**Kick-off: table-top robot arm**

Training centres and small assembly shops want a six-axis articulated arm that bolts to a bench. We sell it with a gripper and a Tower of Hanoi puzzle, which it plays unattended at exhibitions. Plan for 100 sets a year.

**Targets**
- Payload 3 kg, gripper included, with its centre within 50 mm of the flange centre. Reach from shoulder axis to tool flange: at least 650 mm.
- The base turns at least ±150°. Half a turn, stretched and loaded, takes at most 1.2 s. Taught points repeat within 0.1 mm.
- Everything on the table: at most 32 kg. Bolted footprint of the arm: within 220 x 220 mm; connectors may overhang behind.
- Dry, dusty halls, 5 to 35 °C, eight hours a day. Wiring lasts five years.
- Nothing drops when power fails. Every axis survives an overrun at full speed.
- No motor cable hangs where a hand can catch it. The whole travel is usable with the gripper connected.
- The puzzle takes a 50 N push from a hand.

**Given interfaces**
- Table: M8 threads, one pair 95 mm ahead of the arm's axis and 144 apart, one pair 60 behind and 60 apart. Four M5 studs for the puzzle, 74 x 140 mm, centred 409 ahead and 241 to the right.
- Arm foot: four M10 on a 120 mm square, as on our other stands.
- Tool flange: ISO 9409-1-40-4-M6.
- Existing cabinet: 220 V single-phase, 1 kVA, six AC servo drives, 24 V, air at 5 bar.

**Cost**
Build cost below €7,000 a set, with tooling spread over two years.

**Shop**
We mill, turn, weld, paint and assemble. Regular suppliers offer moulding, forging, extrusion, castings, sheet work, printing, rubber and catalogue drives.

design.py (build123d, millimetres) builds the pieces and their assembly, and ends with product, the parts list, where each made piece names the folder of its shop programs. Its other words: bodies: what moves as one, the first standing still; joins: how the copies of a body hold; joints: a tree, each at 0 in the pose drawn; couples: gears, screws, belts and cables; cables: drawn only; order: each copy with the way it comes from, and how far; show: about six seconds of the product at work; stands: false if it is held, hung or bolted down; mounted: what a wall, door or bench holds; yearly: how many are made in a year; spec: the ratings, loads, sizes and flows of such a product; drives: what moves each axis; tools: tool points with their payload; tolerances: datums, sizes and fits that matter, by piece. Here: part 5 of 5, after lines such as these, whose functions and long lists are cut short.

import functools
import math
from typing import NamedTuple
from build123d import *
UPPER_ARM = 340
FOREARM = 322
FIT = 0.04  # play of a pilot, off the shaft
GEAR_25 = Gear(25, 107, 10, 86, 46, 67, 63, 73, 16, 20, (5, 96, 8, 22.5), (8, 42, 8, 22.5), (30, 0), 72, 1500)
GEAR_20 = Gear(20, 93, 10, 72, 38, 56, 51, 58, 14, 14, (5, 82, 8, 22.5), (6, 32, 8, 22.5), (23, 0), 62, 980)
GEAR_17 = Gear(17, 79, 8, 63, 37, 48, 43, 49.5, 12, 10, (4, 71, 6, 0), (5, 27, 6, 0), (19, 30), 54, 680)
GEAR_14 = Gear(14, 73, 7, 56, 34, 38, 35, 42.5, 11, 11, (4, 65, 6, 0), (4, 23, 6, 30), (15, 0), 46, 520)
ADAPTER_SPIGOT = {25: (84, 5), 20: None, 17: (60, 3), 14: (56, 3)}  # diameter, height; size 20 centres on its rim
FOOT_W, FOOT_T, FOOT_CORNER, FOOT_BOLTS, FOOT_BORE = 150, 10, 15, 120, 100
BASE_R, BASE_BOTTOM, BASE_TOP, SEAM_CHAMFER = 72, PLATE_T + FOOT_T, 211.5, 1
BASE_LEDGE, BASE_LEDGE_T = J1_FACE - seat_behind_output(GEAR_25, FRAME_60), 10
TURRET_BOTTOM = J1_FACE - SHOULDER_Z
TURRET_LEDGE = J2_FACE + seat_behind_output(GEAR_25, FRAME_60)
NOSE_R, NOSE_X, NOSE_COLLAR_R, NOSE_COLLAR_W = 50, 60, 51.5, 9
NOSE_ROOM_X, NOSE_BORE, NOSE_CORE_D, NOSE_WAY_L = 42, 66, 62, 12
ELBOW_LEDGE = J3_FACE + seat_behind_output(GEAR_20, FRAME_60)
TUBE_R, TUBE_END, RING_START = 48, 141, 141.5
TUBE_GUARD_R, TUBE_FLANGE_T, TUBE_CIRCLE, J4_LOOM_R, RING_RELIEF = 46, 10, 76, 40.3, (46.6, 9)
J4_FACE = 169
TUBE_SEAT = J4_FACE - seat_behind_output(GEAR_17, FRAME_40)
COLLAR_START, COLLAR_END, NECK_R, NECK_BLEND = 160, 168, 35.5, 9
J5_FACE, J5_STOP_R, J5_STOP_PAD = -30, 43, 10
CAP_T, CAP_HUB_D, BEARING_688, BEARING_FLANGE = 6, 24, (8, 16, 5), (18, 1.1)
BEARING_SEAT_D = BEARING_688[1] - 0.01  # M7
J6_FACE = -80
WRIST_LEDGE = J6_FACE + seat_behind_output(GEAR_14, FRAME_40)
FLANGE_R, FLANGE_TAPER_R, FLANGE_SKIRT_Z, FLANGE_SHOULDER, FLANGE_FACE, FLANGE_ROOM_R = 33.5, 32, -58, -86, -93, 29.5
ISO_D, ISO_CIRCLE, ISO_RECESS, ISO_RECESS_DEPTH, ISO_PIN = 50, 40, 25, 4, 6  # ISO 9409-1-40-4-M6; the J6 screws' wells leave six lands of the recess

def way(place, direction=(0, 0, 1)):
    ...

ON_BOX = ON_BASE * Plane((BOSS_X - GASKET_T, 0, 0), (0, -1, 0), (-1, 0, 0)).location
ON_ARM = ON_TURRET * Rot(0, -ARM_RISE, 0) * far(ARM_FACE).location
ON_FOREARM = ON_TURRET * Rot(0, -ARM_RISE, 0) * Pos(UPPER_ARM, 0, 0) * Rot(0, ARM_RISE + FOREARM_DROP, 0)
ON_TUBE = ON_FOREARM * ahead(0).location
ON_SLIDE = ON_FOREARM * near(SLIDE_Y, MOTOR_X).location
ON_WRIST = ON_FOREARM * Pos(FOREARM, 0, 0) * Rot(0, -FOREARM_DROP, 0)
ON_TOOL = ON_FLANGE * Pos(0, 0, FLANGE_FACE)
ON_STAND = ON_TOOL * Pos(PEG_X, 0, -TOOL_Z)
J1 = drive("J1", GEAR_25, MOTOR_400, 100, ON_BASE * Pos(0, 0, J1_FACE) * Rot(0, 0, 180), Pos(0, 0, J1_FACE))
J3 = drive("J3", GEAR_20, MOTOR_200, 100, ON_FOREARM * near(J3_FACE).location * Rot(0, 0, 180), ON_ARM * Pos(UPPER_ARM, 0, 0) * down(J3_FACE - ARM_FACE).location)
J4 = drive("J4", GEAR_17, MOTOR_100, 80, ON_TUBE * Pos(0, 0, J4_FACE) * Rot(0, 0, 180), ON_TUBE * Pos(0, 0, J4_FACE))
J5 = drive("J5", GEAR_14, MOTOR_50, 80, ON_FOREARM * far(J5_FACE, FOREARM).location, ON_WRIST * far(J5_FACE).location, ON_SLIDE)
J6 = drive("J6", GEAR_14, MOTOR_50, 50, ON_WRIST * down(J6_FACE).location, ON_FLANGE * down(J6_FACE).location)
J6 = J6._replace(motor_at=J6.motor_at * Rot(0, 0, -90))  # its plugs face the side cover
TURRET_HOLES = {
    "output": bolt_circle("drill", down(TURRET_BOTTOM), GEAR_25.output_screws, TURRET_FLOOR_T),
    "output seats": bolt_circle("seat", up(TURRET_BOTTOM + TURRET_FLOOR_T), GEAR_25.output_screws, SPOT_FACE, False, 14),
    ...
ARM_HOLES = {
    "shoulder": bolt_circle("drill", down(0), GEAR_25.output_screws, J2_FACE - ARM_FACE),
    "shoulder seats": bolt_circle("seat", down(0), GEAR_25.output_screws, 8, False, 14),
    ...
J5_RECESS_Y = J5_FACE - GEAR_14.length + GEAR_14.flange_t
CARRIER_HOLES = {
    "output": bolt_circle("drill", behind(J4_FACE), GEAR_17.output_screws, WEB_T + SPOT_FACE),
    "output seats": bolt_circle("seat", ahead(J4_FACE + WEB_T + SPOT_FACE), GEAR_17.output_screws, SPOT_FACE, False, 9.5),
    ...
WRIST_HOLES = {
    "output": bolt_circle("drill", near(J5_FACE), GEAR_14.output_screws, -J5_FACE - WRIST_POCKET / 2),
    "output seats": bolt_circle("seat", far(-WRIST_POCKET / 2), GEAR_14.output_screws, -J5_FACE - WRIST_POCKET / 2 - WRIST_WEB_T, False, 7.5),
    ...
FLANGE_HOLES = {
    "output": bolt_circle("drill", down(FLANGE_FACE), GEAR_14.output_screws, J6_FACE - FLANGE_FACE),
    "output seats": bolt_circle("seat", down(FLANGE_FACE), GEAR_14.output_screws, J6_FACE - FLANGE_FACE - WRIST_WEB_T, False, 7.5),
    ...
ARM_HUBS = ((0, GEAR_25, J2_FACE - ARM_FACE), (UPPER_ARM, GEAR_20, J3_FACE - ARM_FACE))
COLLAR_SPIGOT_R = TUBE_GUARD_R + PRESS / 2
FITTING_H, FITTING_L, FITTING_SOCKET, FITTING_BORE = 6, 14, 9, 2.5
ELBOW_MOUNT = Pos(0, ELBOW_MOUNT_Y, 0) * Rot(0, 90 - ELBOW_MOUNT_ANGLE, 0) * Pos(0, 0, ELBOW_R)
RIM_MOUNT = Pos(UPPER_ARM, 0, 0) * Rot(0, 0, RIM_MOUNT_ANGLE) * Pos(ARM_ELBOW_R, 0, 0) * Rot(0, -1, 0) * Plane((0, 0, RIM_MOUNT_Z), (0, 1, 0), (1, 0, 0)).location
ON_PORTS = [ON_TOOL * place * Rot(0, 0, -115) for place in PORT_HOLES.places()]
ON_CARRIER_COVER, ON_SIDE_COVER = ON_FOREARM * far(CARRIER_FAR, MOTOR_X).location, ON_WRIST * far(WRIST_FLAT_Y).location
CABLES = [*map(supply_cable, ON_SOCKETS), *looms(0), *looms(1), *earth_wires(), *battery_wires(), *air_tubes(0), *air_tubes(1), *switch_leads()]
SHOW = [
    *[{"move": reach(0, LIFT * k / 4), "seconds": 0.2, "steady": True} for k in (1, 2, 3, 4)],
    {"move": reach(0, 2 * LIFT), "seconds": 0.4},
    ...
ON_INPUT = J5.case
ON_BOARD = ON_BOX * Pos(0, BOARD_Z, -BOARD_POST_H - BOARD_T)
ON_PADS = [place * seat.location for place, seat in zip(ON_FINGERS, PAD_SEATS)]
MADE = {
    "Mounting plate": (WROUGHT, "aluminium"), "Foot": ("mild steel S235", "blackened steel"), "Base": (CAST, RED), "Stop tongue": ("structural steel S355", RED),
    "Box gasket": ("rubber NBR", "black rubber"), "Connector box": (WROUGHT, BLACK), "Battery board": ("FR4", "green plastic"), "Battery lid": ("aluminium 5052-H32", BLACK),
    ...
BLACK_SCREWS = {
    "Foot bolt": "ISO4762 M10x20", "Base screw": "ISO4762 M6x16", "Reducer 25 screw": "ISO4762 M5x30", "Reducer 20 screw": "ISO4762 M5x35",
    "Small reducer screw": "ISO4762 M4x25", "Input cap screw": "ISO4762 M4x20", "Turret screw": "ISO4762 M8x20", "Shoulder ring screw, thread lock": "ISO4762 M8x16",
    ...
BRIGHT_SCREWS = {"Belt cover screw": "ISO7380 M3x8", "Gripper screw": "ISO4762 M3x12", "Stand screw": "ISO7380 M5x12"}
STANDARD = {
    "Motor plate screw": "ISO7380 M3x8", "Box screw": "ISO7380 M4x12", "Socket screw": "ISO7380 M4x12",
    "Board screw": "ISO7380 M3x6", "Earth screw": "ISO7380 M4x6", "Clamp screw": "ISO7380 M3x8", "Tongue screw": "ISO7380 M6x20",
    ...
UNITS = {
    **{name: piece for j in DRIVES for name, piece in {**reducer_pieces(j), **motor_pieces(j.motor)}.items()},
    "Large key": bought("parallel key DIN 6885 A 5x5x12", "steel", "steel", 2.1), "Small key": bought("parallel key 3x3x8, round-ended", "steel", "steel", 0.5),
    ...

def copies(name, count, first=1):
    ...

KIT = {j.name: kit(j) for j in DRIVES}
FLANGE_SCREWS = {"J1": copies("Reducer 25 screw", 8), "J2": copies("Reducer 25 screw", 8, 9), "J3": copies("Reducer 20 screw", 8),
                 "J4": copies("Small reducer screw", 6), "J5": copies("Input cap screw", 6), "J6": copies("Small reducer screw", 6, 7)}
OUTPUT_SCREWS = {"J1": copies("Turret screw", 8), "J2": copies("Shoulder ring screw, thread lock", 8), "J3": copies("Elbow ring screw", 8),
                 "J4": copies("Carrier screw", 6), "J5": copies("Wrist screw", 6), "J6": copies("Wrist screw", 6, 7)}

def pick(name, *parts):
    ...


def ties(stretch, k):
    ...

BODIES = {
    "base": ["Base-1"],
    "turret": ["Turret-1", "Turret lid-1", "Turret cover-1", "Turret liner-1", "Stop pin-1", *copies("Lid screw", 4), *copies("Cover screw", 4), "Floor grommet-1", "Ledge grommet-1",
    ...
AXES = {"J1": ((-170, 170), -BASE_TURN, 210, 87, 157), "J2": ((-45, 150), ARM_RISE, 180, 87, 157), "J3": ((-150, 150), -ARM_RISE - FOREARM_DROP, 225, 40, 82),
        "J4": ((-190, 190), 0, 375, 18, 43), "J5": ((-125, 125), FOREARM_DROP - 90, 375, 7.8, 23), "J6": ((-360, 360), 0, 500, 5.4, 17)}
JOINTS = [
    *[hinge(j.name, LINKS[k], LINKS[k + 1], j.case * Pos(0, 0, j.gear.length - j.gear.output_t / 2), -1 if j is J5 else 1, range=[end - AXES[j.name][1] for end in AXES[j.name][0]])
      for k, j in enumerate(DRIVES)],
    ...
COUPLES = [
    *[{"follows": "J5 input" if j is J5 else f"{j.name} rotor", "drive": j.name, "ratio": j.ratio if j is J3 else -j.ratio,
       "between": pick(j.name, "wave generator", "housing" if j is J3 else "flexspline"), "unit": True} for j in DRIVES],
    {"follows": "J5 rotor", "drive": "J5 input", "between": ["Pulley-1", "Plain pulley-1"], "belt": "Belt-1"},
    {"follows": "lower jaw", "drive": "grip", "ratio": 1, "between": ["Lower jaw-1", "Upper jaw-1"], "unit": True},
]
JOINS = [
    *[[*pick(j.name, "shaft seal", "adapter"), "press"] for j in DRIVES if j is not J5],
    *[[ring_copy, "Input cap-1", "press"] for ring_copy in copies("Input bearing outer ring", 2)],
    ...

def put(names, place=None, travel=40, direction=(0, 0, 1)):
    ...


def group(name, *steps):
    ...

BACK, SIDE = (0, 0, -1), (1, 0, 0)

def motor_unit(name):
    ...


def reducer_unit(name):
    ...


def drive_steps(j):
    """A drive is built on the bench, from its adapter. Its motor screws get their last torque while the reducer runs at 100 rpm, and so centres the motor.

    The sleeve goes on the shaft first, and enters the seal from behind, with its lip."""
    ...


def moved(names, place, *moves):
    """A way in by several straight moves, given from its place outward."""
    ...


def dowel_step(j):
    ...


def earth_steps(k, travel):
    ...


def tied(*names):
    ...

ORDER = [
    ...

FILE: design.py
    group("carrier", put("Wrist carrier-1"), dowel_step(J4), put("Forearm ring-1", ON_TUBE, 15, BACK), put("Stop screw-1", J5.case, 12), put("Stop buffer-1", J5.case, 12)),
    put("@carrier", ON_TUBE, 35), put(OUTPUT_SCREWS["J4"], ON_TUBE, 105), *earth_steps(6, 90),
    moved("Forearm grommet-2", ON_FOREARM, (26, 0, 0), (0, 25, 0)), tied(*ties("Forearm", 2)), put("Carrier blanking plug-1", ON_TUBE, 10),
    group("J5 gear", put("Input cap-1"), put(["Input bearing outer ring-1", "Input bearing inner ring-1"], ON_INPUT, 15, BACK), put(["Input bearing outer ring-2", "Input bearing inner ring-2"], ON_INPUT, 15),
          put("Input shaft-1", ON_INPUT, 35), put(copies("Small key", 2, 4), ON_INPUT, 45, SIDE), put("Plain pulley-1", ON_INPUT, 20, BACK), put("Small end washer-5", ON_INPUT, 10, BACK),
          put("Small shaft screw, thread lock-5", ON_INPUT, 15, BACK), put(pick("J5", "wave generator"), ON_INPUT, 25), put("Small end washer-4", ON_INPUT, 10), put("Small shaft screw, thread lock-4", ON_INPUT, 15),
          put(pick("J5", "O-ring"), ON_INPUT, 30), put(reducer_unit("J5"), ON_INPUT, 30)),
    put("@J5 gear", ON_INPUT, 55, BACK), put(FLANGE_SCREWS["J5"], ON_INPUT, 45, BACK),
    group("wrist", put("Wrist body-1"), dowel_step(J5), put("Wrist cover-1", ON_WRIST, 10), put(copies("Cover screw", 4, 11), ON_WRIST, 45)),
    put("@wrist", ON_INPUT, 25), put(OUTPUT_SCREWS["J5"], ON_INPUT, 85),
    drive_steps(J6), put("@J6 drive", J6.case, 120), put(FLANGE_SCREWS["J6"], J6.case, 60), *earth_steps(7, 20),
    tied(*ties("Forearm", 4)), put("Side cover-1", ON_SIDE_COVER, 15), put(copies("Cover screw", 2, 15), ON_SIDE_COVER, 30), put("Forearm grommet-4", ON_SIDE_COVER, 30),
    group("flange", put("Tool flange-1"), dowel_step(J6)), put("@flange", J6.case, 30), put(OUTPUT_SCREWS["J6"], J6.case, 30),
    group("tensioner", put("Tension bolt-1"), put("Lock nut-1", ON_SLIDE, 15, SIDE)),
    group("J5 motor", put("Motor plate-1"), {"put": ["@tensioner"], "path": [way(ON_SLIDE, (-8.5, 0, 0)), way(ON_SLIDE, (0, 0, 15))]},
          put(motor_unit("J5"), ON_SLIDE, 35, BACK),
          put(KIT["J5"]["motor screws"], ON_SLIDE, 95, BACK), put("Pulley spacer-1", ON_SLIDE, 30), put(pick("J5", "key"), ON_SLIDE, 20, SIDE), put("Pulley-1", ON_SLIDE, 20),
          put(pick("J5", "end washer"), ON_SLIDE, 10), put(pick("J5", "shaft screw, thread lock"), ON_SLIDE, 15)),
    put("@J5 motor", ON_SLIDE, 105), put(copies("Motor plate screw", 4), ON_SLIDE, 40),
    {"put": ["Belt-1"], "in_place": "wound"},  # it is laid slack round the flanged pulley, and slid sideways onto the plain one with the motor plate slid in
    put("Belt gasket-1", ON_SLIDE, 35), put("Belt cover-1", ON_SLIDE, 35), put(copies("Belt cover screw", 7), ON_SLIDE, 40),
    {"put": ["Wrist connector-1", "Signal connector-3"], "path": [way(ON_FOREARM, (10, 0, 0)), [0, 35, 0]]},
    tied(*ties("Forearm", 3)), put("Carrier cover-1", ON_CARRIER_COVER, 20), put(copies("Cover screw", 2, 9), ON_CARRIER_COVER, 25), put("Forearm grommet-3", ON_CARRIER_COVER, 30),
    group("box", put("Connector box-1"), put("Battery board-1", ON_BOARD, 25, BACK), put(copies("Board screw", 4), ON_BOARD, 20, BACK), *earth_steps(1, 25),
          *[put([f"{kind} housing-1", f"{kind} lever-1"], ON_BOX, 30) for kind in ("Socket", "Signal socket")], put(copies("Socket screw", 8), ON_BOX, 50)),
    put("Box gasket-1", ON_BOX, 10), put("@box", ON_BOX, 30), put(copies("Box screw", 4), ON_BOX, 30), put("Battery lid-1", ON_BOX, 15), put(copies("Lid screw", 2, 5), ON_BOX, 20),
    put(["Plug hood-1", "Signal plug hood-1"], ON_BOX, 20), put(copies("Cable gland", 2), ON_BOX, 15),
    group("bracket", put("Gripper bracket-1"), put("Flange pin-1", ON_TOOL, 20)), put("@bracket", J6.case, 15), put(copies("Bracket screw", 4), J6.case, 80),
    put(["Gripper body-1", "Upper jaw-1", "Lower jaw-1"], ON_TOOL, 40, SIDE), put(copies("Gripper screw", 4), ON_TOOL, 20, (-1, 0, 0)), put(copies("Air fitting", 2), ON_TOOL, 15, (0, 1, 0)),
    *[group(f"finger {k + 1}", put(name), put(f"Finger pad-{k + 1}", ON_PADS[k], 10)) for k, name in enumerate(("Upper finger-1", "Lower finger-1"))],
    put("@finger 1", ON_TOOL, 15, SIDE), put("@finger 2", ON_TOOL, 110, SIDE), put(copies("Finger screw", 4), ON_TOOL, 20, SIDE),
    put("Elbow tie mount-1", ON_FOREARM * ELBOW_MOUNT, 10), put("Elbow tie mount-2", ON_ARM * RIM_MOUNT, 10),
    put("Lead plug-1", ON_ARM, 15, BACK), tied(*copies("Cable tie", 3)), {"put": ["Bundle sleeve-1"], "in_place": "threaded"},
    # The posts' top screws stay loose until each post is turned tight onto its stud in the table
    group("puzzle", put("Stand plate-1"), put(copies("Stand post", 4), ON_STAND, 10, BACK), put(copies("Stand screw", 4), ON_STAND, 20), put(copies("Stand peg", 3), ON_STAND, 10),
          put(copies("Stand screw", 3, 5), ON_STAND, 20, BACK), put(["Small disc-1", "Large disc-1"], ON_STAND, 110)),
    put("@puzzle", ON_STAND, 150, SIDE),
]


def seat_tolerance(datum, register, pilot, face):
    """A reducer's or motor's pilot bore and its face, held to the face and the register by which the piece is mounted."""
    return {"general": "ISO 2768-mK", "datums": [list(datum), list(register)], "features": [{"at": list(pilot), "size": "H7", "position": 0.05, "ra": 1.6}, {"at": list(face), "place": 0.05}]}


def adapter_tolerance(gear, frame):
    """The motor's pilot and face are held to the reducer's. Two h7 pilots in H6 bores, 0.02 out of place, set the shaft 0.055 off centre at worst; the Oldham coupling takes up 0.1."""
    face, pilot = (gear.flange_d / 2 - 1.5, 0, 0), (gear.pilot_d / 2, 0, -1.5)
    step = ADAPTER_SPIGOT[gear.size]
    register = (step[0] if step else gear.flange_d) - FIT
    return {"general": "ISO 2768-fH", "datums": [list(face), list(pilot)],
            "features": [{"at": list(pilot), "size": "H6", "ra": 0.8}, {"at": [frame.pilot_d / 2, 0, 1.5 - frame.adapter_t], "size": "H6", "position": 0.02, "ra": 0.8},
                         {"at": [register / 2, 0, 1.5 - frame.adapter_t], "size": "h7", "position": 0.05}, {"at": [frame.pilot_d / 2 + 1, 0, -frame.adapter_t], "place": 0.03}]}


def spigot_tolerance(at):
    return {"at": list(at), "size": "h7", "ra": 1.6}


SPIGOT_R = {gear.size: (gear.centre_d - FIT) / 2 for gear in (GEAR_25, GEAR_20, GEAR_14)}
J2_HUB, J3_HUB = (top for _, _, top in ARM_HUBS)

TOLERANCES = {
    **{f"Adapter {j.gear.size}": adapter_tolerance(j.gear, j.motor.frame) for j in (J1, J3, J4, J6)},
    "Input cap": {"general": "ISO 2768-fH", "datums": [[GEAR_14.pilot_d / 2 + 3, 0, 0], [GEAR_14.pilot_d / 2, 0, -1.5]],
                  "features": [{"at": [GEAR_14.pilot_d / 2, 0, -1.5], "size": "H7", "ra": 1.6}, {"at": [BEARING_SEAT_D / 2, 0, -CAP_T], "size": "JS7", "position": 0.03, "ra": 0.8}]},
    "Upper arm": {"general": "ISO 2768-mK", "datums": [[0, GEAR_25.output_d / 2 - 4, J2_HUB], [SPIGOT_R[25], 0, J2_HUB + 1]],
                  "features": [spigot_tolerance((SPIGOT_R[25], 0, J2_HUB + 1)), spigot_tolerance((UPPER_ARM + SPIGOT_R[20], 0, J3_HUB + 1)) | {"position": 0.06},
                               {"at": [UPPER_ARM, GEAR_20.output_d / 2 - 4, J3_HUB], "place": 0.03}]},
    "Forearm tube": seat_tolerance((0, 2 - TUBE_R, NOSE_X), ((NOSE_BORE - FIT) / 2, 0, NOSE_X - 1), (ADAPTER_SPIGOT[17][0] / 2, 0, TUBE_SEAT - 2), (0, 2 - TUBE_GUARD_R, TUBE_SEAT)),
    "Wrist body": seat_tolerance((0, J5_FACE, GEAR_14.output_d / 2 - 2), (SPIGOT_R[14], J5_FACE - 1, 0), (ADAPTER_SPIGOT[14][0] / 2, 0, WRIST_LEDGE + 2), (0, 1 - GEAR_14.flange_d / 2, WRIST_LEDGE)),
    "Tool flange": {"general": "ISO 2768-mK", "datums": [[0, GEAR_14.output_d / 2 - 2, J6_FACE], [SPIGOT_R[14], 0, J6_FACE + 1]],  # 50 h8, 25 H7 and 6 H7 of ISO 9409-1
                    "features": [{"at": [0, ISO_D / 2, FLANGE_FACE + 3], "size": "h8", "position": 0.05}, {"at": [ISO_RECESS / 2, 0, FLANGE_FACE + 2], "size": "H7", "position": 0.03},
                                 {"at": [ISO_CIRCLE / 2, 0, FLANGE_FACE + 3], "size": "H7", "position": 0.05}, {"at": [0, ISO_CIRCLE / 2, FLANGE_FACE], "place": 0.03}]},
    "Base": seat_tolerance((BASE_R - 3, 0, BASE_BOTTOM), ((FOOT_BORE - FIT) / 2, 0, BASE_BOTTOM - 1), (0, 0, BASE_LEDGE - 4), (GEAR_25.flange_d / 2 - 2, 0, BASE_LEDGE)),
    "Turret": seat_tolerance((0, BASE_R - 9, TURRET_BOTTOM), ((GEAR_25.centre_d - FIT) / 2, 0, TURRET_BOTTOM - 1), (0, TURRET_LEDGE + 4, 0), (GEAR_25.flange_d / 2 - 2, TURRET_LEDGE, 0)),
    "Elbow housing": seat_tolerance((GEAR_20.flange_d / 2 - 2, ELBOW_LEDGE, 0), (GEAR_20.flange_d / 2, ELBOW_LEDGE - 1, 0), (NOSE_X - 2, 0, NOSE_BORE / 2), (NOSE_X, 0, TUBE_R - 3)),
    "Wrist carrier": seat_tolerance((J4_FACE, 0, GEAR_17.output_d / 2 - 3), (J4_FACE - 1, 0, (GEAR_17.centre_d - FIT) / 2), (FOREARM, J5_RECESS_Y + 8, 0), (FOREARM, J5_RECESS_Y, GEAR_14.flange_d / 2 - 2)),
    "Forearm ring": {"general": "ISO 2768-mK", "datums": [[TUBE_R - 1, 0, COLLAR_START]], "features": [{"at": [TUBE_GUARD_R, 0, COLLAR_START - 2], "size": "JS7"}]},
}
TOLERANCES["Wrist carrier"]["features"].append({"at": [COLLAR_START - 2, 0, COLLAR_SPIGOT_R], "size": "js7"})
# Each dowel's hole is reamed in the set-up that cuts the spigot beside it.
for link, holes in (("Turret", TURRET_HOLES["pin"]), ("Upper arm", ARM_HOLES["shoulder pin"]), ("Upper arm", ARM_HOLES["elbow pin"]),
                    ("Wrist carrier", CARRIER_HOLES["pin"]), ("Wrist body", WRIST_HOLES["pin"]), ("Tool flange", FLANGE_HOLES["output pin"])):
    TOLERANCES[link]["features"].append({"at": list(holes.places(-holes.depth / 2)[0].position), "size": "H7", "position": 0.04})

product = {
    "name": "Six-axis articulated robot arm",
    "yearly": 100,
    "pieces": {
        **{name: {"folder": name.lower().replace(" ", "_"), "material": material, "finish": finish} for name, (material, finish) in MADE.items()},
        **{name: {"bought": size, "finish": "blackened steel"} for name, size in BLACK_SCREWS.items()},
        **{name: {"bought": size, "finish": "zinc steel"} for name, size in BRIGHT_SCREWS.items()},
        **{name: {"bought": size} for name, size in STANDARD.items()},
        **UNITS,
    },
    "bodies": BODIES,
    "joins": JOINS,
    "joints": JOINTS,
    "couples": COUPLES,
    "drives": [
        *[{"joint": name, "by": pick(name, "stator", "rotor"), "rated": rated, "peak": peak, "speed": speed, "brake": True} for name, (_, _, speed, rated, peak) in AXES.items()],
        {"joint": "grip", "by": ["Gripper body-1", "Upper jaw-1"], "rated": 48, "peak": 56, "speed": 50},
    ],
    "tools": [{"on": "Tool flange-1", "at": list(ON_TOOL.position), "payload_kg": 3}],  # the gripper and what it holds are part of these 3 kg
    # Rails, all from the cabinet through the two sockets on the base (400 V, 10 A a pole) and the looms' connectors (600 V, 10 A); looms of loose high-flex strands, ETFE on fine wire, each signal pair in its own spiral screen:
    #   310 V DC link of six servo drives (220 V mains, 1 kVA, behind a 6 A breaker), switched as three phases to each motor, in the power loom
    #   24 V, 1.8 A for the six brakes (fuse 3 A), one pair of 0.25 mm2 in the power loom; in each plug empty places part it from the phases
    #   5 V, 0.6 A for the encoders (fuse 1 A), one pair: 1.5 mm2 in the 3 m from the cabinet, 0.34 as the signal loom's middle strand, and 0.14 from the elbow on
    #   3.6 V, 0.2 mA from the battery board, through its diode and series resistor, which keeps the encoders' turn counts, in the signal loom
    # J1, J2 motors 400 W: drives 1 and 2, 2.8 A (8.4 for 3 s at most), 0.5 mm2, and 0.34 round J1; J3 motor 200 W: drive 3, 1.6 A (4.8), 0.25 mm2
    # J4 motor 100 W: drive 4, 1.1 A (3.3), 0.25 mm2; J5, J6 motors 50 W: drives 5 and 6, 0.8 A (2.4), 0.25 mm2, and 0.2 from the elbow on
    # Power strands: a twisted three for each motor further on, the brakes' pair and the earth core: 7 round J1, 6 through the arm, 4 round J4, 3 to J6
    # Signal strands: a pair for each encoder further on, the 5 V pair and the battery's: 7, 6, 4 and 3; their screens share one more pole of each connector, and are earthed in the cabinet
    # Each brake: 0.3 A from the cabinet's brake relay. Each encoder, with its motor's thermal protector: its drive's RS-485 input, one pair in the signal loom
    # Gripper: a 5/2 valve at the cabinet, 5 bar, through the two blue tubes. Its reed switch: a 24 V input, through the clear and black lead
    # The stop button sits on the pendant, and drops the drives' safe-torque-off inputs and the brake rail; the door switch of the exhibition screen lies in series with it
    # Earth: one core of 1 mm2 runs through the power loom to the wrist, 3 m and 0.06 ohm; box, base and each link with a motor or a loom have a stud of their own, on bare metal
    "cables": CABLES,
    "order": ORDER,
    "show": SHOW,
    "stands": False,
    "mounted": ["Mounting plate-1", *copies("Stand post", 4)],  # by four M8 bolts and four M5 studs that belong to the table and are left out
    # The mass is an estimate: 25 kg for the arm, and 3 for mounting plate, gripper and puzzle.
    "spec": {"grams": 28000, "volts": 220, "watts": 1000, "mates": [["Tool flange-1", f"PCD {ISO_CIRCLE}"], ["Foot-1", f"holes {FOOT_BOLTS}"]],
             "flows": [{"of": "air", "bar": 5, "in": list((port * Pos(0, FITTING_L - FITTING_SOCKET - 1, FITTING_H)).position), "out": list((port * Pos(0, 0, -3)).position), "bore": 2} for port in ON_PORTS]},
    "tolerances": TOLERANCES,
}
